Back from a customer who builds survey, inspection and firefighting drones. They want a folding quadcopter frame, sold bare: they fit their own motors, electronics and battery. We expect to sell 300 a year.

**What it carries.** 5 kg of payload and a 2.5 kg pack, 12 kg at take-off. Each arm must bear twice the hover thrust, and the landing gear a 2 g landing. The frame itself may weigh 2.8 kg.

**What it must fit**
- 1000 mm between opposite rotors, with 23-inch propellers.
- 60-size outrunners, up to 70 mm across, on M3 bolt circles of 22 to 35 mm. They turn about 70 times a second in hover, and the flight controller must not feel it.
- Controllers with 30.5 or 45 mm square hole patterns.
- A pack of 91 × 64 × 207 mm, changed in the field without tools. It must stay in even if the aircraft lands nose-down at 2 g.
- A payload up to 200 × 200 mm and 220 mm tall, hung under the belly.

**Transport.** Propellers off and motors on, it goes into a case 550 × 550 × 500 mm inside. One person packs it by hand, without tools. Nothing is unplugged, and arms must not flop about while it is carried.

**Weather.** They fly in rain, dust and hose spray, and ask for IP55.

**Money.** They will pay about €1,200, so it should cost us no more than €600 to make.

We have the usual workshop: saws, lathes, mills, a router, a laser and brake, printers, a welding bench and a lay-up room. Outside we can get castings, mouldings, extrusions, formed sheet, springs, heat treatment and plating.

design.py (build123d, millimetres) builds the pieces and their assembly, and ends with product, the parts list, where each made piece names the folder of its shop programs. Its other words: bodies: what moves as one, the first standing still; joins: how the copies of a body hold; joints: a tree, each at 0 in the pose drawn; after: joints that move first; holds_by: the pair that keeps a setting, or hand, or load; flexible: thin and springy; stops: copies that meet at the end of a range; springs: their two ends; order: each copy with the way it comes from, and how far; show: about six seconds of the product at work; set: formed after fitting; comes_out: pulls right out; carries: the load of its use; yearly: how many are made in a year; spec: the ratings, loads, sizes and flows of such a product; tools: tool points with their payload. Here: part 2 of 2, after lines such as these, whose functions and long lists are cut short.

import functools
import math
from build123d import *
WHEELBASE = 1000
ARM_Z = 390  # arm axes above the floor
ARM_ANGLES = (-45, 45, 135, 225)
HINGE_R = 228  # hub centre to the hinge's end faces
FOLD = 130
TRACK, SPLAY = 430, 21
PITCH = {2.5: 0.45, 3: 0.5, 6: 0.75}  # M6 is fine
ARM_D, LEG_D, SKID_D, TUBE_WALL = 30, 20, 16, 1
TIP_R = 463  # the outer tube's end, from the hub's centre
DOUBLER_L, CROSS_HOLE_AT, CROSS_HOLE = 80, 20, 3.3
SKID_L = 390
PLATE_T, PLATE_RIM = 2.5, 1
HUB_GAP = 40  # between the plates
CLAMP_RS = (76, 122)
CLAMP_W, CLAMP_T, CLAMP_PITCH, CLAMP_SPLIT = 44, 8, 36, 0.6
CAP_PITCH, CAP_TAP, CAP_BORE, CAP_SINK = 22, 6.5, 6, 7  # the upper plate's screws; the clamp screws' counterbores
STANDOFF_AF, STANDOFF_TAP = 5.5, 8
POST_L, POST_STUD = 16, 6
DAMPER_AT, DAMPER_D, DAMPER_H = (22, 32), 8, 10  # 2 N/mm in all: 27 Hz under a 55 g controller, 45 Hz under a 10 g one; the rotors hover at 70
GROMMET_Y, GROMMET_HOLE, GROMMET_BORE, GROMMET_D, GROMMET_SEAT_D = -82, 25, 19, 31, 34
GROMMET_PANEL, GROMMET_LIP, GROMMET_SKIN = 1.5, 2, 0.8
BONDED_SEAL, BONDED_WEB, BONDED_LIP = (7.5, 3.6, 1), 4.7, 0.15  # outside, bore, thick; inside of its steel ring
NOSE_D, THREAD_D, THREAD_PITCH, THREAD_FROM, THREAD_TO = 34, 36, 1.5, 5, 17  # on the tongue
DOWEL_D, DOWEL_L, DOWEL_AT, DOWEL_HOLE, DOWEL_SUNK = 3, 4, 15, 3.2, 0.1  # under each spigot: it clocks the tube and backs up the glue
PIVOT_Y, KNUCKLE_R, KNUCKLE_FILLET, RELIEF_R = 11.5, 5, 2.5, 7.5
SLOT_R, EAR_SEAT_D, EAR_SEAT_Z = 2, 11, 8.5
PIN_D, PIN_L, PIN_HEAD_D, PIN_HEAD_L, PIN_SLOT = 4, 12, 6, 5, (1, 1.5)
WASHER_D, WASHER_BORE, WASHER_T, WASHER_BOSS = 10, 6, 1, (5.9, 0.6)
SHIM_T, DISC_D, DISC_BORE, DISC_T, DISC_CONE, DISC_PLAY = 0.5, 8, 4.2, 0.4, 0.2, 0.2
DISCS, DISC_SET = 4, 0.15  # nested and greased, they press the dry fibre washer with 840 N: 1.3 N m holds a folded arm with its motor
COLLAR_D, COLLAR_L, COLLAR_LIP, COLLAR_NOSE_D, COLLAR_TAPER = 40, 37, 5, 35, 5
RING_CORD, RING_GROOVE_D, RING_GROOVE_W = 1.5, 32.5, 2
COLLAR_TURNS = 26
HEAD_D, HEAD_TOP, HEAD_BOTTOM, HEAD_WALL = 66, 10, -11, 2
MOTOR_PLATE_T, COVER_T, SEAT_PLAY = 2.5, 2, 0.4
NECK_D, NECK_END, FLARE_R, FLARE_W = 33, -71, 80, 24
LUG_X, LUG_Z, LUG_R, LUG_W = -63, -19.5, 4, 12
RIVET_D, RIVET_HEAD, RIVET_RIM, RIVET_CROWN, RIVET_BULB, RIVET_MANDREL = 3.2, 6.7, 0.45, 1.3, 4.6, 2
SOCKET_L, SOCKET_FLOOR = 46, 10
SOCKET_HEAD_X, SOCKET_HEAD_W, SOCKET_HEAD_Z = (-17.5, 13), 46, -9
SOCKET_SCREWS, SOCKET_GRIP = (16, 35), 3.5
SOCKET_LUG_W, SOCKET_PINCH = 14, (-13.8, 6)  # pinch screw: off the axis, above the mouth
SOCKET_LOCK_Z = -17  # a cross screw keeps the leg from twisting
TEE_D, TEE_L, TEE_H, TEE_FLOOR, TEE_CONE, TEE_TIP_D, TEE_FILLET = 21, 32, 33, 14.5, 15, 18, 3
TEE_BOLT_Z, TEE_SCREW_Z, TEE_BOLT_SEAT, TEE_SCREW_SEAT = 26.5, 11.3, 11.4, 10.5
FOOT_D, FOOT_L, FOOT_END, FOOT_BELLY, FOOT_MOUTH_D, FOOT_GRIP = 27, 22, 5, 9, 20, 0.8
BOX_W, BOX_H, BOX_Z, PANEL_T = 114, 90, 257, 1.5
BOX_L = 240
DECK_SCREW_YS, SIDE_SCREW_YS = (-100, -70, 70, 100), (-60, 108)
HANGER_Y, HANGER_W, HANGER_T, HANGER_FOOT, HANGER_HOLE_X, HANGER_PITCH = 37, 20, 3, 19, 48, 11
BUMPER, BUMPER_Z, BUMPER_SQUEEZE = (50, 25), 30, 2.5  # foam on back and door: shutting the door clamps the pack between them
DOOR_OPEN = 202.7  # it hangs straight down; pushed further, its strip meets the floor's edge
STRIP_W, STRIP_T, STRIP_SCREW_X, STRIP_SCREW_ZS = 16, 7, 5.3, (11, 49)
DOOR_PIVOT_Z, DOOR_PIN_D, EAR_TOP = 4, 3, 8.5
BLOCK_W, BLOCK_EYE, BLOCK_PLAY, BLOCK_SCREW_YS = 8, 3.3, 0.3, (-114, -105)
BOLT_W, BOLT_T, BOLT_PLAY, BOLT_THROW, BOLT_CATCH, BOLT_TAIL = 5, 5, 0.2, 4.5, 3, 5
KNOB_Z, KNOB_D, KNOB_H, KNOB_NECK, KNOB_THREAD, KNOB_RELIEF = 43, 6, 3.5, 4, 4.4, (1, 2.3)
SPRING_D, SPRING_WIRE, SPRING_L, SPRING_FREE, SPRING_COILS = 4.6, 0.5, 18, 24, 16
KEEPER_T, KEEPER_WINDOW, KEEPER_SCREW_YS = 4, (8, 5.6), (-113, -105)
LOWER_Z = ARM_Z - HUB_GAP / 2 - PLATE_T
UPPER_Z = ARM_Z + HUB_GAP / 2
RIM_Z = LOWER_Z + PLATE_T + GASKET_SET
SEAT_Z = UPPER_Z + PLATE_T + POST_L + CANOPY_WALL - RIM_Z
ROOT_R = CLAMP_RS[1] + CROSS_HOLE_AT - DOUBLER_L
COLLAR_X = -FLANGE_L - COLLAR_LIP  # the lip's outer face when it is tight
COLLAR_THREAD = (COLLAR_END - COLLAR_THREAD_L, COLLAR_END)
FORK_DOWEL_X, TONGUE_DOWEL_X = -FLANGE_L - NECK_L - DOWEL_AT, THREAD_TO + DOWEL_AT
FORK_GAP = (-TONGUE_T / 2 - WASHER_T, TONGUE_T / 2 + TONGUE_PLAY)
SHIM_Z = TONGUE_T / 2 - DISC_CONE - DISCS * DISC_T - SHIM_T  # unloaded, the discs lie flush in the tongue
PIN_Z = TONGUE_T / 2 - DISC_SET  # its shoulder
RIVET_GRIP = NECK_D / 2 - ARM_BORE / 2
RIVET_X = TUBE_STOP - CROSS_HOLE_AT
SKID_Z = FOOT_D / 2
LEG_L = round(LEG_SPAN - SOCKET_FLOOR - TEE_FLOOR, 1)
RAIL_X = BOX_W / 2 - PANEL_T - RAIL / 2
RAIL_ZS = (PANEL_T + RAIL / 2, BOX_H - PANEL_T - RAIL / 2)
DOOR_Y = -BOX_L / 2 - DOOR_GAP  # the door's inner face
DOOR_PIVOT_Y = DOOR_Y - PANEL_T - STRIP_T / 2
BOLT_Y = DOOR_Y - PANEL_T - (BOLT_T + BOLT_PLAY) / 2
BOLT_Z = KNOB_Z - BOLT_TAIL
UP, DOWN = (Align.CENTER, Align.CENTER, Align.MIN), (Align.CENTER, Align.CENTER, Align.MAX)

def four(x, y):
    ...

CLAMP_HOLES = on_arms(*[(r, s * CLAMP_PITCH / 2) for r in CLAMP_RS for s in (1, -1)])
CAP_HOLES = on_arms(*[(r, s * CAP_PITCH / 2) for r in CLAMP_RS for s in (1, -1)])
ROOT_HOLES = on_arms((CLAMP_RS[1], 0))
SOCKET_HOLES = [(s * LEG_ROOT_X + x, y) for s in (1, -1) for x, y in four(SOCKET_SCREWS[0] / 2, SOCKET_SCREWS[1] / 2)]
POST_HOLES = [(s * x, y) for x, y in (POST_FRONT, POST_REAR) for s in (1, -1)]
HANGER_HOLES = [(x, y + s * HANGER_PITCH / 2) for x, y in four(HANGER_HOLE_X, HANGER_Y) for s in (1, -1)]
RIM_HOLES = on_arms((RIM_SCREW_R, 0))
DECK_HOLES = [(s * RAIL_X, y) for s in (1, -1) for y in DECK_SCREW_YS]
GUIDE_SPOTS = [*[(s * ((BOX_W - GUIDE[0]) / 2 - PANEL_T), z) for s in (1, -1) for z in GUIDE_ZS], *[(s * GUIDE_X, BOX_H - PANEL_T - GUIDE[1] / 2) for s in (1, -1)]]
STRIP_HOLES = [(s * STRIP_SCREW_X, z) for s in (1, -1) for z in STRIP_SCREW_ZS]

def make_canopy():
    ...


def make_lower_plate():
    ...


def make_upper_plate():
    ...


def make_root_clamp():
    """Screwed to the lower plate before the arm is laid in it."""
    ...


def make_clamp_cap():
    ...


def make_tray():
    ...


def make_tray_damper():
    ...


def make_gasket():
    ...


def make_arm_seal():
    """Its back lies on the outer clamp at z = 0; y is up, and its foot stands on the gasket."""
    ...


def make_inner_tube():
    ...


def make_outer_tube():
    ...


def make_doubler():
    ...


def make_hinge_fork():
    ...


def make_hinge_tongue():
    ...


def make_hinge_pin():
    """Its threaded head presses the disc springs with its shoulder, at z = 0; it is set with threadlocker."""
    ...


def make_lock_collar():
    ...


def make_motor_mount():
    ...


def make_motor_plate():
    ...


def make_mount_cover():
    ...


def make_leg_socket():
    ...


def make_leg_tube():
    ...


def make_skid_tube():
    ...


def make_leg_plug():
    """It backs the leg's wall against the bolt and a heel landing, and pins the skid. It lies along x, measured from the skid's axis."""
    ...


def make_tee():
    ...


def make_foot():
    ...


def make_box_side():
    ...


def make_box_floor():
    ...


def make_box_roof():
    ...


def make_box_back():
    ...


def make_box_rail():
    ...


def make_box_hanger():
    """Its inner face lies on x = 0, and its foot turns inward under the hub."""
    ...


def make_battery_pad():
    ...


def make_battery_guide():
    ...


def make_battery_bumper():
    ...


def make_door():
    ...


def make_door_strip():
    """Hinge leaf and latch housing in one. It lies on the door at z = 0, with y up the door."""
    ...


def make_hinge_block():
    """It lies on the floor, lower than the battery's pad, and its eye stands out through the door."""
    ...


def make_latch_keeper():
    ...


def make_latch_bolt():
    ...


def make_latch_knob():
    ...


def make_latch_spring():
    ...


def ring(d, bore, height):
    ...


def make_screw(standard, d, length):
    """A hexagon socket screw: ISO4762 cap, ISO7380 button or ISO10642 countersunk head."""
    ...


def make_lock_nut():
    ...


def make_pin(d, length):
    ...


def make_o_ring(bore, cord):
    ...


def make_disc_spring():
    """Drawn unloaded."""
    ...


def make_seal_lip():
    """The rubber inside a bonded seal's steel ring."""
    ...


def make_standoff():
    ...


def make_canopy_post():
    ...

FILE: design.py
def make_grommet():
    with BuildPart() as grommet:
        with Locations((0, 0, -GROMMET_LIP), (0, 0, GROMMET_PANEL)):
            Cylinder(GROMMET_D / 2, GROMMET_LIP, align=UP)
        fillet(grommet.edges().filter_by(GeomType.CIRCLE), 0.4 * GROMMET_LIP)
        Cylinder(GROMMET_HOLE / 2, GROMMET_PANEL, align=UP)
        with Locations((0, 0, GROMMET_PANEL + GROMMET_LIP - GROMMET_SKIN)):  # a skin stays, to be pierced for the battery lead
            Cylinder(GROMMET_BORE / 2, GROMMET_D, align=DOWN, mode=Mode.SUBTRACT)
    return grommet.part


def make_rivet():
    bore, back = RIVET_MANDREL / 2, -RIVET_GRIP
    with BuildPart() as body:
        with BuildSketch(Plane.XZ):
            with BuildLine():
                Polyline((RIVET_HEAD / 2, RIVET_RIM), (RIVET_HEAD / 2, 0), (RIVET_D / 2, 0), (RIVET_D / 2, back))
                Spline((RIVET_D / 2, back), (RIVET_BULB / 2, back - 0.4 * RIVET_D), (0.54 * RIVET_D, back - RIVET_D), tangents=((1, 0), (-0.2, -1)))  # swollen by the mandrel
                Polyline((0.54 * RIVET_D, back - RIVET_D), (bore, back - RIVET_D), (bore, RIVET_CROWN))
                ThreePointArc((bore, RIVET_CROWN), (0.32 * RIVET_HEAD, RIVET_RIM + 0.72 * (RIVET_CROWN - RIVET_RIM)), (RIVET_HEAD / 2, RIVET_RIM))
            make_face()
        revolve(axis=Axis.Z)
    return body.part


def make_rivet_mandrel():
    top, tail = 0.3 * RIVET_CROWN, -RIVET_GRIP - RIVET_D
    with BuildPart() as mandrel:
        with Locations((0, 0, (top + tail) / 2)):
            Cylinder(RIVET_MANDREL / 2, top - tail)  # broken off inside the head
        with Locations((0, 0, tail - 0.2 * RIVET_D)):
            Cylinder(0.46 * RIVET_D, 0.4 * RIVET_D)
        fillet(mandrel.edges().group_by(Axis.Z)[0], 0.25 * RIVET_D)
    return mandrel.part


# ---------------------------------------------------------------- Places
ARMS = [Pos(0, 0, ARM_Z) * Rot(0, 0, angle) for angle in ARM_ANGLES]
HINGES = [arm * Pos(HINGE_R, 0, 0) for arm in ARMS]
MOUNTS = [arm * Pos(WHEELBASE / 2, 0, 0) for arm in ARMS]
LEGS = [Rot(0, 0, angle) * Pos(TRACK / 2, 0, SKID_Z) * Rot(0, -SPLAY, 0) for angle in (0, 180)]
SOCKETS = [leg * Pos(0, 0, LEG_L + TEE_FLOOR + SOCKET_FLOOR) for leg in LEGS]
BOX = Pos(0, 0, BOX_Z)
FLIP, TO_X, TO_FRONT = Rot(180, 0, 0), Rot(0, 90, 0), Rot(90, 0, 0)  # turn +z down, to +x, to -y
ALONG_ARM = TO_X * Rot(0, 0, 180)  # a tube's axis along the arm, its cross hole up
DOOR = BOX * Pos(0, DOOR_Y, 0) * TO_FRONT
SIDES = [BOX * Pos(x, 0, 0) * Rot(0, 0, 90) * TO_FRONT for x in (BOX_W / 2 - PANEL_T, -BOX_W / 2)]

if __name__ == "__main__":
    clamp, clamp_cap, seal, doubler, collar = make_root_clamp(), make_clamp_cap(), make_arm_seal(), make_doubler(), make_lock_collar()
    inner_tube, outer_tube, fork, tongue = make_inner_tube(), make_outer_tube(), make_hinge_fork(), make_hinge_tongue()
    mount, motor_plate, cover = make_motor_mount(), make_motor_plate(), make_mount_cover()
    socket, leg_tube, plug, tee, skid, foot = make_leg_socket(), make_leg_tube(), make_leg_plug(), make_tee(), make_skid_tube(), make_foot()
    side, rail, hanger, guide, bumper = make_box_side(), make_box_rail(), make_box_hanger(), make_battery_guide(), make_battery_bumper()
    standoff, post, damper, grommet = make_standoff(), make_canopy_post(), make_tray_damper(), make_grommet()
    seal_ring, seal_lip = ring(BONDED_SEAL[0], BONDED_WEB, BONDED_SEAL[2]), make_seal_lip()
    rivet, mandrel, nut = make_rivet(), make_rivet_mandrel(), make_lock_nut()
    pin, washer, shim, disc = make_hinge_pin(), ring(WASHER_D, WASHER_BORE, WASHER_T), ring(DISC_D, PIN_D, SHIM_T), make_disc_spring()
    o_ring, dowel = make_o_ring(ARM_D, RING_CORD), make_pin(DOWEL_D, DOWEL_L)
    cap = {length: make_screw("ISO4762", 3, length) for length in (12, 14, 20, 30)}
    button = {length: make_screw("ISO7380", 3, length) for length in (6, 8, 10, 12)}
    small, sunk = make_screw("ISO7380", 2.5, 8), make_screw("ISO10642", 2.5, 8)
    deck_z, top_z = LOWER_Z + PLATE_T, UPPER_Z + PLATE_T

    assembly = Compound(children=[
        Pos(0, 0, LOWER_Z) * make_lower_plate(),  # Lower plate-1
        Pos(0, 0, UPPER_Z) * make_upper_plate(),  # Upper plate-1
        Pos(0, 0, RIM_Z) * make_canopy(),  # Canopy-1
        Pos(0, 0, deck_z) * make_gasket(),  # Canopy gasket-1
        *[arm * Pos(r, 0, 0) * FLIP * clamp for arm in ARMS for r in CLAMP_RS],  # Root clamp
        *[Pos(x, y, LOWER_Z) * FLIP * button[8] for x, y in CLAMP_HOLES],  # Clamp foot screw
        *[arm * Pos(r, 0, 0) * clamp_cap for arm in ARMS for r in CLAMP_RS],  # Clamp cap
        *[Pos(x, y, UPPER_Z - CAP_SINK) * cap[20] for x, y in CLAMP_HOLES],  # Clamp screw
        *[Pos(x, y, UPPER_Z) * button[8] for x, y in ROOT_HOLES],  # Root screw
        *[Pos(x, y, deck_z) * standoff for x, y in SOCKET_HOLES + POST_HOLES],  # Standoff
        *[Pos(x, y, top_z) * button[8] for x, y in SOCKET_HOLES + CAP_HOLES],  # Upper plate screw
        *[Pos(x, y, LOWER_Z) * FLIP * button[8] for x, y in POST_HOLES],  # Lower plate screw
        *[Pos(x, y, top_z) * post for x, y in POST_HOLES],  # Canopy post
        *[Pos(x, y, RIM_Z + SEAT_Z) * seal_ring for x, y in POST_HOLES],  # Screw seal ring
        *[Pos(x, y, RIM_Z + SEAT_Z) * seal_lip for x, y in POST_HOLES],  # Screw seal lip
        *[Pos(x, y, RIM_Z + SEAT_Z + BONDED_SEAL[2]) * button[8] for x, y in POST_HOLES],  # Canopy screw
        *[Pos(0, GROMMET_Y, z) * grommet for z in (LOWER_Z, BOX_Z + BOX_H - PANEL_T)],  # Grommet
        *[Pos(x, y, deck_z) * damper for x, y in four(*DAMPER_AT)],  # Tray damper
        Pos(0, 0, deck_z + DAMPER_H) * make_tray(),  # Equipment tray-1

        *[arm * Pos(CLAMP_RS[1] + CLAMP_T / 2, 0, 0) * TO_X * Rot(0, 0, 90) * seal for arm in ARMS],  # Arm seal
        *[arm * Pos(ROOT_R, 0, 0) * ALONG_ARM * inner_tube for arm in ARMS],  # Inner arm tube
        *[hinge * Pos(THREAD_TO, 0, 0) * ALONG_ARM * outer_tube for hinge in HINGES],  # Outer arm tube
        *[arm * Pos(r, 0, 0) * ALONG_ARM * doubler for r in (ROOT_R, TIP_R - DOUBLER_L) for arm in ARMS],  # Tube doubler
        *[hinge * fork for hinge in HINGES],  # Hinge fork
        *[hinge * tongue for hinge in HINGES],  # Hinge tongue
        *[hinge * Pos(x, 0, DOWEL_SUNK - ARM_D / 2) * dowel for x in (FORK_DOWEL_X, TONGUE_DOWEL_X) for hinge in HINGES],  # Spigot dowel
        *[hinge * Pos(0, PIVOT_Y, PIN_Z) * pin for hinge in HINGES],  # Hinge pin
        *[hinge * Pos(0, PIVOT_Y, FORK_GAP[0]) * washer for hinge in HINGES],  # Thrust washer
        *[hinge * Pos(0, PIVOT_Y, SHIM_Z) * shim for hinge in HINGES],  # Shim ring
        *[hinge * Pos(0, PIVOT_Y, SHIM_Z + SHIM_T + k * DISC_T) * disc for hinge in HINGES for k in range(DISCS)],  # Disc spring
        *[hinge * collar for hinge in HINGES],  # Lock collar
        *[hinge * Pos(COLLAR_X + COLLAR_LIP / 2, 0, 0) * TO_X * o_ring for hinge in HINGES],  # Collar ring
        *[place * mount for place in MOUNTS],  # Motor mount
        *[place * Pos(0, 0, HEAD_TOP - MOTOR_PLATE_T) * motor_plate for place in MOUNTS],  # Motor plate
        *[place * Pos(0, 0, HEAD_BOTTOM + COVER_T) * FLIP * cover for place in MOUNTS],  # Mount cover
        *[place * Pos(x, y, HEAD_TOP) * sunk for place in MOUNTS for x, y in RIM_HOLES],  # Motor plate screw
        *[place * Pos(x, y, HEAD_BOTTOM) * FLIP * sunk for place in MOUNTS for x, y in RIM_HOLES],  # Cover screw
        *[place * Pos(LUG_X, -LUG_W / 2, LUG_Z) * TO_FRONT * cap[12] for place in MOUNTS],  # Mount pinch screw
        *[place * Pos(RIVET_X, 0, NECK_D / 2) * rivet for place in MOUNTS],  # Mount rivet
        *[place * Pos(RIVET_X, 0, NECK_D / 2) * mandrel for place in MOUNTS],  # Rivet mandrel

        *[place * socket for place in SOCKETS],  # Leg socket
        *[Pos(x, y, LOWER_Z - SOCKET_GRIP) * FLIP * cap[12] for x, y in SOCKET_HOLES],  # Socket screw
        *[place * Pos(SOCKET_PINCH[0], -SOCKET_LUG_W / 2, SOCKET_PINCH[1] - SOCKET_L) * TO_FRONT * cap[14] for place in SOCKETS],  # Socket pinch screw
        *[place * Pos(SOCKET_HEAD_X[0], 0, SOCKET_LOCK_Z) * TO_X * FLIP * button[10] for place in SOCKETS],  # Leg screw
        *[leg * Pos(0, 0, TEE_FLOOR) * leg_tube for leg in LEGS],  # Leg tube
        *[leg * Rot(0, -90, 0) * plug for leg in LEGS],  # Leg plug
        *[leg * tee for leg in LEGS],  # Tee
        *[leg * Pos(TEE_BOLT_SEAT, 0, TEE_BOLT_Z) * TO_X * cap[30] for leg in LEGS],  # Tee bolt
        *[leg * Pos(-TEE_BOLT_SEAT, 0, TEE_BOLT_Z) * TO_X * FLIP * nut for leg in LEGS],  # Tee nut
        *[leg * Pos(TEE_SCREW_SEAT, 0, TEE_SCREW_Z) * TO_X * cap[12] for leg in LEGS],  # Tee screw
        *[leg * Pos(0, SKID_L / 2, 0) * TO_FRONT * Rot(0, 0, 90) * skid for leg in LEGS],  # Skid tube
        *[leg * Pos(0, s * (SKID_L / 2 + FOOT_END), 0) * Rot(s * 90, 0, 0) * foot for leg in LEGS for s in (1, -1)],  # Foot

        *[BOX * Pos(x, y, 0) * Rot(0, 0, 0 if x > 0 else 180) * hanger for x, y in four(BOX_W / 2, HANGER_Y)],  # Box hanger
        *[Pos(x, y, deck_z) * button[12] for x, y in HANGER_HOLES],  # Hanger screw
        *[Pos(x, y, LOWER_Z - HANGER_T) * FLIP * nut for x, y in HANGER_HOLES],  # Hanger nut
        *[place * side for place in SIDES],  # Box side
        BOX * make_box_floor(),  # Box floor-1
        BOX * Pos(0, 0, BOX_H - PANEL_T) * make_box_roof(),  # Box roof-1
        BOX * Pos(0, BOX_L / 2 + PANEL_T, 0) * TO_FRONT * make_box_back(),  # Box back-1
        *[BOX * Pos(s * RAIL_X, 0, z) * rail for z in RAIL_ZS for s in (1, -1)],  # Box rail
        *[BOX * Pos(x, y, z) * Rot(turn, 0, 0) * button[8] for z, turn in ((0, 180), (BOX_H, 0)) for x, y in DECK_HOLES],  # Deck screw
        *[BOX * Pos(s * BOX_W / 2, y, z) * Rot(0, s * 90, 0) * button[8] for s in (1, -1) for y in SIDE_SCREW_YS for z in RAIL_ZS],  # Side screw
        *[BOX * Pos(s * (BOX_W / 2 + HANGER_T), y, z) * Rot(0, s * 90, 0) * button[10] for s in (1, -1) for y in (-HANGER_Y, HANGER_Y) for z in RAIL_ZS],  # Box screw
        *[BOX * Pos(s * RAIL_X, BOX_L / 2 + PANEL_T, z) * TO_FRONT * FLIP * button[8] for z in RAIL_ZS for s in (1, -1)],  # Back screw
        BOX * Pos(0, 0, PANEL_T) * make_battery_pad(),  # Battery pad-1
        *[BOX * Pos(x, 0, z) * guide for x, z in GUIDE_SPOTS],  # Battery guide
        *[place * Pos(0, BUMPER_Z, 0) * bumper for place in (BOX * Pos(0, BOX_L / 2, 0) * TO_FRONT, DOOR * Rot(0, 180, 0))],  # Battery bumper
        BOX * make_hinge_block(),  # Hinge block-1
        *[BOX * Pos(0, y, 0) * FLIP * button[6] for y in BLOCK_SCREW_YS],  # Hinge block screw
        BOX * Pos(0, 0, BOX_H) * make_latch_keeper(),  # Latch keeper-1
        *[BOX * Pos(0, y, BOX_H - PANEL_T) * FLIP * button[6] for y in KEEPER_SCREW_YS],  # Keeper screw
        DOOR * make_door(),  # Door-1
        DOOR * Pos(0, 0, PANEL_T) * make_door_strip(),  # Door strip-1
        *[DOOR * Pos(x, z, 0) * FLIP * small for x, z in STRIP_HOLES],  # Strip screw
        BOX * Pos(-STRIP_W / 2, DOOR_PIVOT_Y, DOOR_PIVOT_Z) * TO_X * make_pin(DOOR_PIN_D, STRIP_W),  # Door pin-1
        BOX * Pos(0, BOLT_Y, BOLT_Z) * make_latch_bolt(),  # Latch bolt-1
        BOX * Pos(0, BOLT_Y - BOLT_T / 2, KNOB_Z) * TO_FRONT * make_latch_knob(),  # Latch knob-1
        BOX * Pos(0, BOLT_Y, BOLT_Z - SPRING_L) * make_latch_spring(),  # Latch spring-1
    ])


# ---------------------------------------------------------------- Product
CARBON, ANODISED = "#3b3b3f plastic", "#26262c anodised aluminium"
LAMINATE = "phenolic laminate"
ALUMINIUM, SHEET_ALUMINIUM = "aluminium 6061-T6", "aluminium 5052-H32"
STAINLESS, HARD_STAINLESS, SPRING_STEEL = "stainless steel 303", "stainless steel 420", "stainless spring steel 301"


def made(name, material, finish, **more):
    return {name: {"folder": name.lower().replace(" ", "_"), "material": material, "finish": finish, **more}}


def screws(size, *names, patch=True):
    """Those that end in a tapped hole are ordered with a locking patch; the others have nylon-insert nuts."""
    return {name: {"bought": size + " with nylon patch" * patch, "finish": "blackened steel"} for name in names}


def thread(male, d, pitch, start, end):
    return {"male": male, "d": d, "pitch": pitch, "from": start, "to": end}


def copies(name, first, last=None):
    """The first so many copies of a piece, or those from first to last."""
    return [f"{name}-{n}" for n in (range(first, last + 1) if last else range(1, first + 1))]


def way(place, *direction):
    return [round(v, 6) for v in (place * Pos(*direction)).position - place.position]


def spot(place, *point):
    return [round(v, 4) for v in (place * Pos(*point)).position]


def put(names, source=None, travel=30, **more):
    names = [names] if isinstance(names, str) else names
    return {"put": names, **({"from": list(source), "travel": travel} if source else {}), **more}


ABOVE, BELOW, FRONT, BEHIND, RIGHT, LEFT = (0, 0, 1), (0, 0, -1), (0, -1, 0), (0, 1, 0), (1, 0, 0), (-1, 0, 0)


def nth(name, n, count):
    """The nth set of so many copies."""
    return copies(name, (n - 1) * count + 1, n * count)


def arm_steps(n):
    """The tubes are dowelled while their glue is wet; the mount is levelled on a surface plate, then pinched and riveted."""
    hinge = HINGES[n - 1]
    outboard, inboard = way(hinge, 1, 0, 0), way(hinge, -1, 0, 0)
    return [{"group": f"collar {n}", "steps": [put(f"Lock collar-{n}"), put(f"Collar ring-{n}", inboard, 10)]},
            {"group": f"arm {n}", "steps": [
                put(f"Hinge tongue-{n}"), put(f"Thrust washer-{n}", BELOW), put(f"Shim ring-{n}", ABOVE), *[put(disc, ABOVE) for disc in nth("Disc spring", n, DISCS)],
                put(f"Hinge fork-{n}", inboard), put(f"Hinge pin-{n}", ABOVE), put(f"@collar {n}", inboard, 90),
                put(f"Inner arm tube-{n}", inboard, 40), put(f"Spigot dowel-{n}", BELOW, 10), put(f"Tube doubler-{n}", inboard, 90), put(f"Arm seal-{n}", inboard, 80),
                put(f"Outer arm tube-{n}", outboard, 40), put(f"Spigot dowel-{n + 4}", BELOW, 10), put(f"Tube doubler-{n + 4}", outboard, 90),
                put(f"Motor mount-{n}", outboard, 50), put(f"Mount pinch screw-{n}", way(hinge, 0, -1, 0)), put([f"Mount rivet-{n}", f"Rivet mandrel-{n}"], ABOVE),
                put(f"Mount cover-{n}", BELOW), put(nth("Cover screw", n, 4), BELOW),
                put(f"Motor plate-{n}", ABOVE), put(nth("Motor plate screw", n, 4), ABOVE)]}]


def clamp_steps(n):
    """Each arm is capped and screwed down before it is let go."""
    inner, outer = 2 * n - 1, 2 * n
    return [put(f"@arm {n}", ABOVE, 60), put(f"Clamp cap-{inner}", ABOVE), put(nth("Clamp screw", inner, 2), ABOVE),
            put(f"Clamp cap-{outer}", ABOVE), put(f"Root screw-{n}", ABOVE), put(nth("Clamp screw", outer, 2), ABOVE)]


def leg_steps(n):
    leg = LEGS[n - 1]
    up, outboard, ahead, astern = way(leg, 0, 0, 1), way(leg, 1, 0, 0), way(leg, 0, 1, 0), way(leg, 0, -1, 0)
    return {"group": f"leg {n}", "steps": [
        put(f"Tee-{n}"), put(f"Skid tube-{n}", ahead, 220), put(f"Leg plug-{n}", up), put(f"Tee screw-{n}", outboard), put(f"Leg tube-{n}", up, 60),
        put(f"Tee bolt-{n}", outboard, 40), put(f"Tee nut-{n}", way(leg, -1, 0, 0), 20), put(f"Foot-{2 * n - 1}", ahead), put(f"Foot-{2 * n}", astern),
        put(f"Leg socket-{n}", up, 50), put(f"Leg screw-{n}", way(leg, -1, 0, 0)), put(f"Socket pinch screw-{n}", astern)]}


def socket_steps(n):
    """Each standoff is run onto its screw like a nut."""
    pairs = zip(nth("Socket screw", n, 4), nth("Standoff", n, 4))
    return [put(f"@leg {n}", BELOW), *[step for screw, standoff in pairs for step in (put(screw, BELOW, 20), put(standoff, ABOVE))]]


EACH_ARM, EACH_LEG = range(1, 5), range(1, 3)
UNLOCKED = COLLAR_TURNS * 360
RIVET = "blind rivet 3.2 x 6, dome, aluminium, grip 1.5 to 3.5"
SCREW_SEAL = "bonded seal M3, 3.6 x 7.5 x 1, nitrile"  # its screw is only snugged, to 0.15 N m, which the ABS bears

product = {
    "name": "Folding heavy-lift quadcopter frame, 1000 mm",
    "yearly": 300,
    "pieces": {
        **made("Lower plate", LAMINATE, CARBON), **made("Upper plate", LAMINATE, CARBON), **made("Equipment tray", LAMINATE, CARBON),
        **made("Canopy", "ABS", "#1f1f24 plastic"), **made("Root clamp", ALUMINIUM, ANODISED), **made("Clamp cap", ALUMINIUM, ANODISED),
        **made("Canopy gasket", "foam", "black foam"), **made("Arm seal", "foam", "black foam"), **made("Tray damper", "foam", "black foam"),
        **made("Inner arm tube", LAMINATE, CARBON), **made("Outer arm tube", LAMINATE, CARBON), **made("Tube doubler", LAMINATE, CARBON),
        **made("Hinge fork", ALUMINIUM, ANODISED, threads=[thread(False, PIN_HEAD_D, PITCH[PIN_HEAD_D], [0, PIVOT_Y, FORK_GAP[1]], [0, PIVOT_Y, EAR_SEAT_Z])]),
        **made("Hinge tongue", ALUMINIUM, ANODISED, threads=[thread(True, THREAD_D, THREAD_PITCH, [THREAD_FROM, 0, 0], [THREAD_TO, 0, 0])]),
        **made("Hinge pin", HARD_STAINLESS, "stainless steel", threads=[thread(True, PIN_HEAD_D, PITCH[PIN_HEAD_D], [0, 0, 0], [0, 0, PIN_HEAD_L])]),
        **made("Lock collar", ALUMINIUM, ANODISED, threads=[thread(False, THREAD_D, THREAD_PITCH, *[[x, 0, 0] for x in COLLAR_THREAD])]),
        **made("Motor mount", ALUMINIUM, ANODISED), **made("Motor plate", ALUMINIUM, "#45454b anodised aluminium"), **made("Mount cover", LAMINATE, CARBON),
        **made("Leg socket", ALUMINIUM, ANODISED), **made("Tee", ALUMINIUM, ANODISED), **made("Leg plug", ALUMINIUM, ANODISED),
        **made("Leg tube", LAMINATE, CARBON), **made("Skid tube", LAMINATE, CARBON), **made("Foot", "rubber EPDM", "black rubber"),
        **made("Box side", LAMINATE, "#222229 plastic"), **made("Box floor", LAMINATE, "#222229 plastic"), **made("Box roof", LAMINATE, "#222229 plastic"),
        **made("Box back", LAMINATE, "#222229 plastic"), **made("Door", LAMINATE, "#222229 plastic"),
        **made("Box rail", ALUMINIUM, ANODISED), **made("Box hanger", SHEET_ALUMINIUM, ANODISED),
        **made("Battery pad", "foam", "black foam"), **made("Battery guide", "foam", "black foam"), **made("Battery bumper", "foam", "black foam"),
        **made("Door strip", ALUMINIUM, ANODISED), **made("Hinge block", ALUMINIUM, ANODISED), **made("Latch keeper", ALUMINIUM, ANODISED),
        **made("Latch bolt", STAINLESS, "stainless steel", threads=[thread(False, 3, PITCH[3], [0, -BOLT_T / 2, BOLT_TAIL], [0, BOLT_T / 2, BOLT_TAIL])]),
        **made("Latch knob", STAINLESS, "stainless steel", threads=[thread(True, 3, PITCH[3], [0, 0, -KNOB_RELIEF[0]], [0, 0, -KNOB_THREAD])]),
        **made("Latch spring", SPRING_STEEL, "stainless steel"),
        **screws("ISO4762 M3x12", "Mount pinch screw", "Socket screw", "Tee screw"), **screws("ISO4762 M3x14", "Socket pinch screw"),
        **screws("ISO4762 M3x20", "Clamp screw"), **screws("ISO4762 M3x30", "Tee bolt", patch=False),
        **screws("ISO7380 M3x6", "Hinge block screw", "Keeper screw"),
        **screws("ISO7380 M3x8", "Canopy screw", "Clamp foot screw", "Root screw", "Upper plate screw", "Lower plate screw", "Deck screw", "Side screw", "Back screw"),
        **screws("ISO7380 M3x10", "Leg screw", "Box screw"), **screws("ISO7380 M3x12", "Hanger screw", patch=False),
        **screws("ISO10642 M2.5x8", "Motor plate screw", "Cover screw"),
        "Strip screw": {"bought": "ISO7380 M2.5x8 with nylon patch"},
        **{name: {"bought": "ISO10511 M3"} for name in ("Hanger nut", "Tee nut")},
        "Spigot dowel": {"bought": f"ISO2338 {DOWEL_D}x{DOWEL_L}", "finish": "stainless steel"},
        "Door pin": {"bought": f"ISO2338 {DOOR_PIN_D}x{STRIP_W}", "finish": "stainless steel"},
        "Collar ring": {"bought": f"ORING {ARM_D}x{RING_CORD}"},
        "Thrust washer": {"bought": "vulcanised fibre washer 6 x 10 x 1", "material": "vulcanised fibre", "finish": "#7a2e22 plastic", "grams": 0.06},
        "Shim ring": {"bought": "shim ring 4 x 8 x 0.5, steel, DIN 988", "material": "steel strip, cold rolled", "finish": "steel", "grams": 0.148},
        "Disc spring": {"bought": "disc spring DIN 2093 A, 8 x 4.2 x 0.4, 210 N", "material": "spring steel 51CrV4", "finish": "phosphated, dark grey", "grams": 0.11, "flexible": True},
        "Screw seal ring": {"bought": SCREW_SEAL, "material": "stainless steel", "finish": "blackened steel", "grams": 0.21},
        "Screw seal lip": {"bought": SCREW_SEAL, "material": "rubber", "finish": "black rubber", "grams": 0.01},
        "Standoff": {"bought": "hexagon standoff M3 x 40, female-female, 5.5 across flats, aluminium", "material": "aluminium", "finish": ANODISED, "grams": 2.5,
                     "threads": [thread(False, 3, PITCH[3], [0, 0, 0], [0, 0, STANDOFF_TAP]), thread(False, 3, PITCH[3], [0, 0, HUB_GAP], [0, 0, HUB_GAP - STANDOFF_TAP])]},
        "Canopy post": {"bought": "male-female hexagon standoff M3 x 16 + 6, 5.5 across flats, brass, with nylon patch", "material": "brass", "finish": "brass", "grams": 3.5,
                        "threads": [thread(True, 3, PITCH[3], [0, 0, -0.75], [0, 0, -POST_STUD]), thread(False, 3, PITCH[3], [0, 0, POST_L], [0, 0, POST_L - POST_STUD])]},
        "Grommet": {"bought": "rubber grommet, blind, for a 25 mm hole, 25 x 19, 1.5 mm panel", "material": "rubber", "finish": "black rubber", "grams": 3.14, "flexible": True},
        "Mount rivet": {"bought": RIVET, "material": "aluminium AlMg3.5", "finish": ANODISED, "grams": 0.16, "set": True},
        "Rivet mandrel": {"bought": RIVET, "material": "mild steel", "finish": "zinc steel", "grams": 0.18, "set": True},
    },
    "bodies": {
        "hub": ["Lower plate-1"],
        **{f"arm {n}": [f"{name}-{n}" for name in ("Hinge tongue", "Thrust washer", "Shim ring", "Outer arm tube", "Motor mount", "Motor plate", "Mount cover",
                                                   "Mount pinch screw", "Mount rivet", "Rivet mandrel")]
           + [f"Tube doubler-{n + 4}", f"Spigot dowel-{n + 4}", *nth("Disc spring", n, DISCS), *nth("Motor plate screw", n, 4), *nth("Cover screw", n, 4)] for n in EACH_ARM},
        **{f"collar {n}": [f"Lock collar-{n}", f"Collar ring-{n}"] for n in EACH_ARM},
        "door": ["Door-1", "Door strip-1", "Door pin-1", "Latch spring-1", "Battery bumper-2", *copies("Strip screw", 4)],
        "bolt": ["Latch bolt-1", "Latch knob-1"],
    },
    "joins": [
        *[join for n in EACH_ARM for join in (
            [f"Hinge fork-{n}", f"Inner arm tube-{n}", "glue"], [f"Hinge tongue-{n}", f"Outer arm tube-{n}", "glue"],
            [f"Tube doubler-{n}", f"Inner arm tube-{n}", "glue"], [f"Tube doubler-{n + 4}", f"Outer arm tube-{n}", "glue"],
            [f"Spigot dowel-{n}", f"Hinge fork-{n}", "press"], [f"Spigot dowel-{n + 4}", f"Hinge tongue-{n}", "press"],
            [f"Thrust washer-{n}", f"Hinge tongue-{n}", "glue"], [f"Motor mount-{n}", f"Outer arm tube-{n}", "clamp"],
            [f"Rivet mandrel-{n}", f"Mount rivet-{n}", "press"],  # the rivet closes on its stem as it is set
            [f"Arm seal-{n}", f"Inner arm tube-{n}", "press"])],
        *[[damper, plate, "glue"] for damper in copies("Tray damper", 4) for plate in ("Lower plate-1", "Equipment tray-1")],
        *[join for n in EACH_LEG for join in (
            [f"Leg socket-{n}", f"Leg tube-{n}", "clamp"], [f"Tee-{n}", f"Leg tube-{n}", "glue"], [f"Tee-{n}", f"Skid tube-{n}", "glue"],
            [f"Leg plug-{n}", f"Leg tube-{n}", "glue"], [f"Foot-{2 * n - 1}", f"Skid tube-{n}", "press"], [f"Foot-{2 * n}", f"Skid tube-{n}", "press"])],
        ["Canopy gasket-1", "Lower plate-1", "glue"], ["Battery pad-1", "Box floor-1", "glue"], ["Door pin-1", "Door strip-1", "press"],
        *[[guide, panel, "glue"] for n, panel in enumerate(("Box side-1", "Box side-2", "Box roof-1"), 1) for guide in nth("Battery guide", n, 2)],
        ["Battery bumper-1", "Box back-1", "glue"], ["Battery bumper-2", "Door-1", "glue"],
    ],
    "joints": [
        *[{"name": f"collar {n}", "type": "screw", "on": "hub", "moves": f"collar {n}", "at": spot(hinge, 0, 0, 0), "axis": way(hinge, -1, 0, 0),
           "pitch": THREAD_PITCH, "range": [0, UNLOCKED], "comes_out": True} for n, hinge in enumerate(HINGES, 1)],
        *[{"name": f"fold {n}", "type": "hinge", "on": "hub", "moves": f"arm {n}", "at": spot(hinge, 0, PIVOT_Y, 0), "axis": ABOVE, "range": [0, FOLD],
           "after": {f"collar {n}": UNLOCKED}, "holds_by": [f"Thrust washer-{n}", f"Hinge fork-{n}"]} for n, hinge in enumerate(HINGES, 1)],
        {"name": "door", "type": "hinge", "on": "hub", "moves": "door", "at": spot(BOX, 0, DOOR_PIVOT_Y, DOOR_PIVOT_Z), "axis": RIGHT, "range": [0, DOOR_OPEN],
         "after": {"latch": BOLT_THROW}, "holds_by": ["Latch bolt-1", "Latch keeper-1"]},
        {"name": "latch", "type": "slide", "on": "door", "moves": "bolt", "at": spot(BOX, 0, BOLT_Y, KNOB_Z), "axis": BELOW, "range": [0, BOLT_THROW]},
    ],
    "stops": [
        *[{"joint": f"fold {n}", "at": at, "between": [f"Hinge tongue-{n}", f"Hinge fork-{n}"]} for n in EACH_ARM for at in (0, FOLD)],
        {"joint": "door", "at": DOOR_OPEN, "between": ["Door strip-1", "Box floor-1"]},
        *[{"joint": "latch", "at": at, "between": ["Latch knob-1", "Door strip-1"]} for at in (0, BOLT_THROW)],
    ],

    "springs": [{"copy": "Latch spring-1", "from": ["door", spot(BOX, 0, BOLT_Y, BOLT_Z - SPRING_L)], "to": ["bolt", spot(BOX, 0, BOLT_Y, BOLT_Z)]}],
    "order": [
        *[step for n in EACH_ARM for step in arm_steps(n)],
        *[leg_steps(n) for n in EACH_LEG],
        {"group": "door", "steps": [
            put("Door strip-1"), put("Latch bolt-1", BEHIND), put("Latch knob-1", FRONT), put("Latch spring-1", BEHIND),
            put("Door-1", BEHIND), put(copies("Strip screw", 4), BEHIND), put("Battery bumper-2", BEHIND)]},
        {"group": "roof", "steps": [
            put("Box roof-1"), put("Grommet-2", ABOVE), put("Latch keeper-1", ABOVE), put(copies("Keeper screw", 2), BELOW), put(nth("Battery guide", 3, 2), BELOW)]},
        {"group": "back", "steps": [put("Box back-1"), put("Battery bumper-1", FRONT)]},
        {"group": "box", "steps": [
            put("Box floor-1"), put("Hinge block-1", ABOVE), put(copies("Hinge block screw", 2), BELOW), put("Battery pad-1", ABOVE),
            put(copies("Box rail", 2), ABOVE, 90), put(copies("Deck screw", 8), BELOW),
            put("@door", FRONT), put("Door pin-1", RIGHT), put("Box side-1", RIGHT), put("Box side-2", LEFT),
            put(nth("Battery guide", 1, 2), LEFT, 5), put(nth("Battery guide", 2, 2), RIGHT, 5), put(copies("Box rail", 3, 4), ABOVE),
            put(copies("Side screw", 4), RIGHT), put(copies("Side screw", 5, 8), LEFT), put("@roof", ABOVE), put(copies("Deck screw", 9, 16), ABOVE),
            put("@back", BEHIND), put(copies("Back screw", 4), BEHIND)]},
        put("Lower plate-1"), put("Canopy gasket-1", ABOVE), put("Grommet-1", ABOVE),
        *[step for n in range(1, 9) for step in (put(f"Root clamp-{n}", ABOVE), put(nth("Clamp foot screw", n, 2), BELOW))],
        put(copies("Box hanger", 4), BELOW), put(copies("Hanger screw", 8), ABOVE), put(copies("Hanger nut", 8), BELOW),
        put(copies("Tray damper", 4), ABOVE), put("Equipment tray-1", ABOVE),
        *[step for n in range(1, 5) for step in (put(f"Lower plate screw-{n}", BELOW), put(f"Standoff-{n + 8}", ABOVE))],
        *[step for n in EACH_LEG for step in socket_steps(n)],
        *[step for n in EACH_ARM for step in clamp_steps(n)],
        put("Upper plate-1", ABOVE), put(copies("Upper plate screw", 24), ABOVE), put(copies("Canopy post", 4), ABOVE),
        put("@box", BELOW, 110), put(copies("Box screw", 4), RIGHT), put(copies("Box screw", 5, 8), LEFT),
        put("Canopy-1", ABOVE, 80), *[put([f"Screw seal ring-{n}", f"Screw seal lip-{n}"], ABOVE) for n in range(1, 5)], put(copies("Canopy screw", 4), ABOVE),
    ],
    "show": [
        {"move": {"latch": BOLT_THROW}, "seconds": 0.3},
        {"move": {"door": 180, **{f"collar {n}": UNLOCKED for n in EACH_ARM}}, "seconds": 1.2},
        {"move": {f"fold {n}": FOLD for n in EACH_ARM}, "seconds": 1.8},
        {"move": {f"fold {n}": 0 for n in EACH_ARM}, "seconds": 1.8},
        {"move": {"door": 0, **{f"collar {n}": 0 for n in EACH_ARM}}, "seconds": 1.2},
        {"move": {"latch": 0}, "seconds": 0.3},
    ],
    "tools": [{"on": "Box floor-1", "at": spot(BOX, 0, 0, 0), "payload_kg": 5}],
    "carries": [{"on": ["Box floor-1"], "newtons": 75}],  # 5 kg of payload and a 2.5 kg battery
    "spec": {"grams": 2800,
             "ip": 55,  # of the hub under its canopy; the battery box's door is unsealed, the motor heads are vented, and the arms drain short of the hub
             "size": [773, 773, None],
             "loads": [  # twice the hover thrust, and a landing at 2 g, both at 12 kg take-off mass
                 *[{"on": f"Motor plate-{n}", "newtons": 60, "way": ABOVE, "at": spot(place, 0, 0, HEAD_TOP)} for n, place in enumerate(MOUNTS, 1)],
                 *[{"on": f"Tee-{n}", "newtons": 120, "way": ABOVE, "at": spot(leg, 0, 0, -TEE_D / 2)} for n, leg in enumerate(LEGS, 1)]]},
}
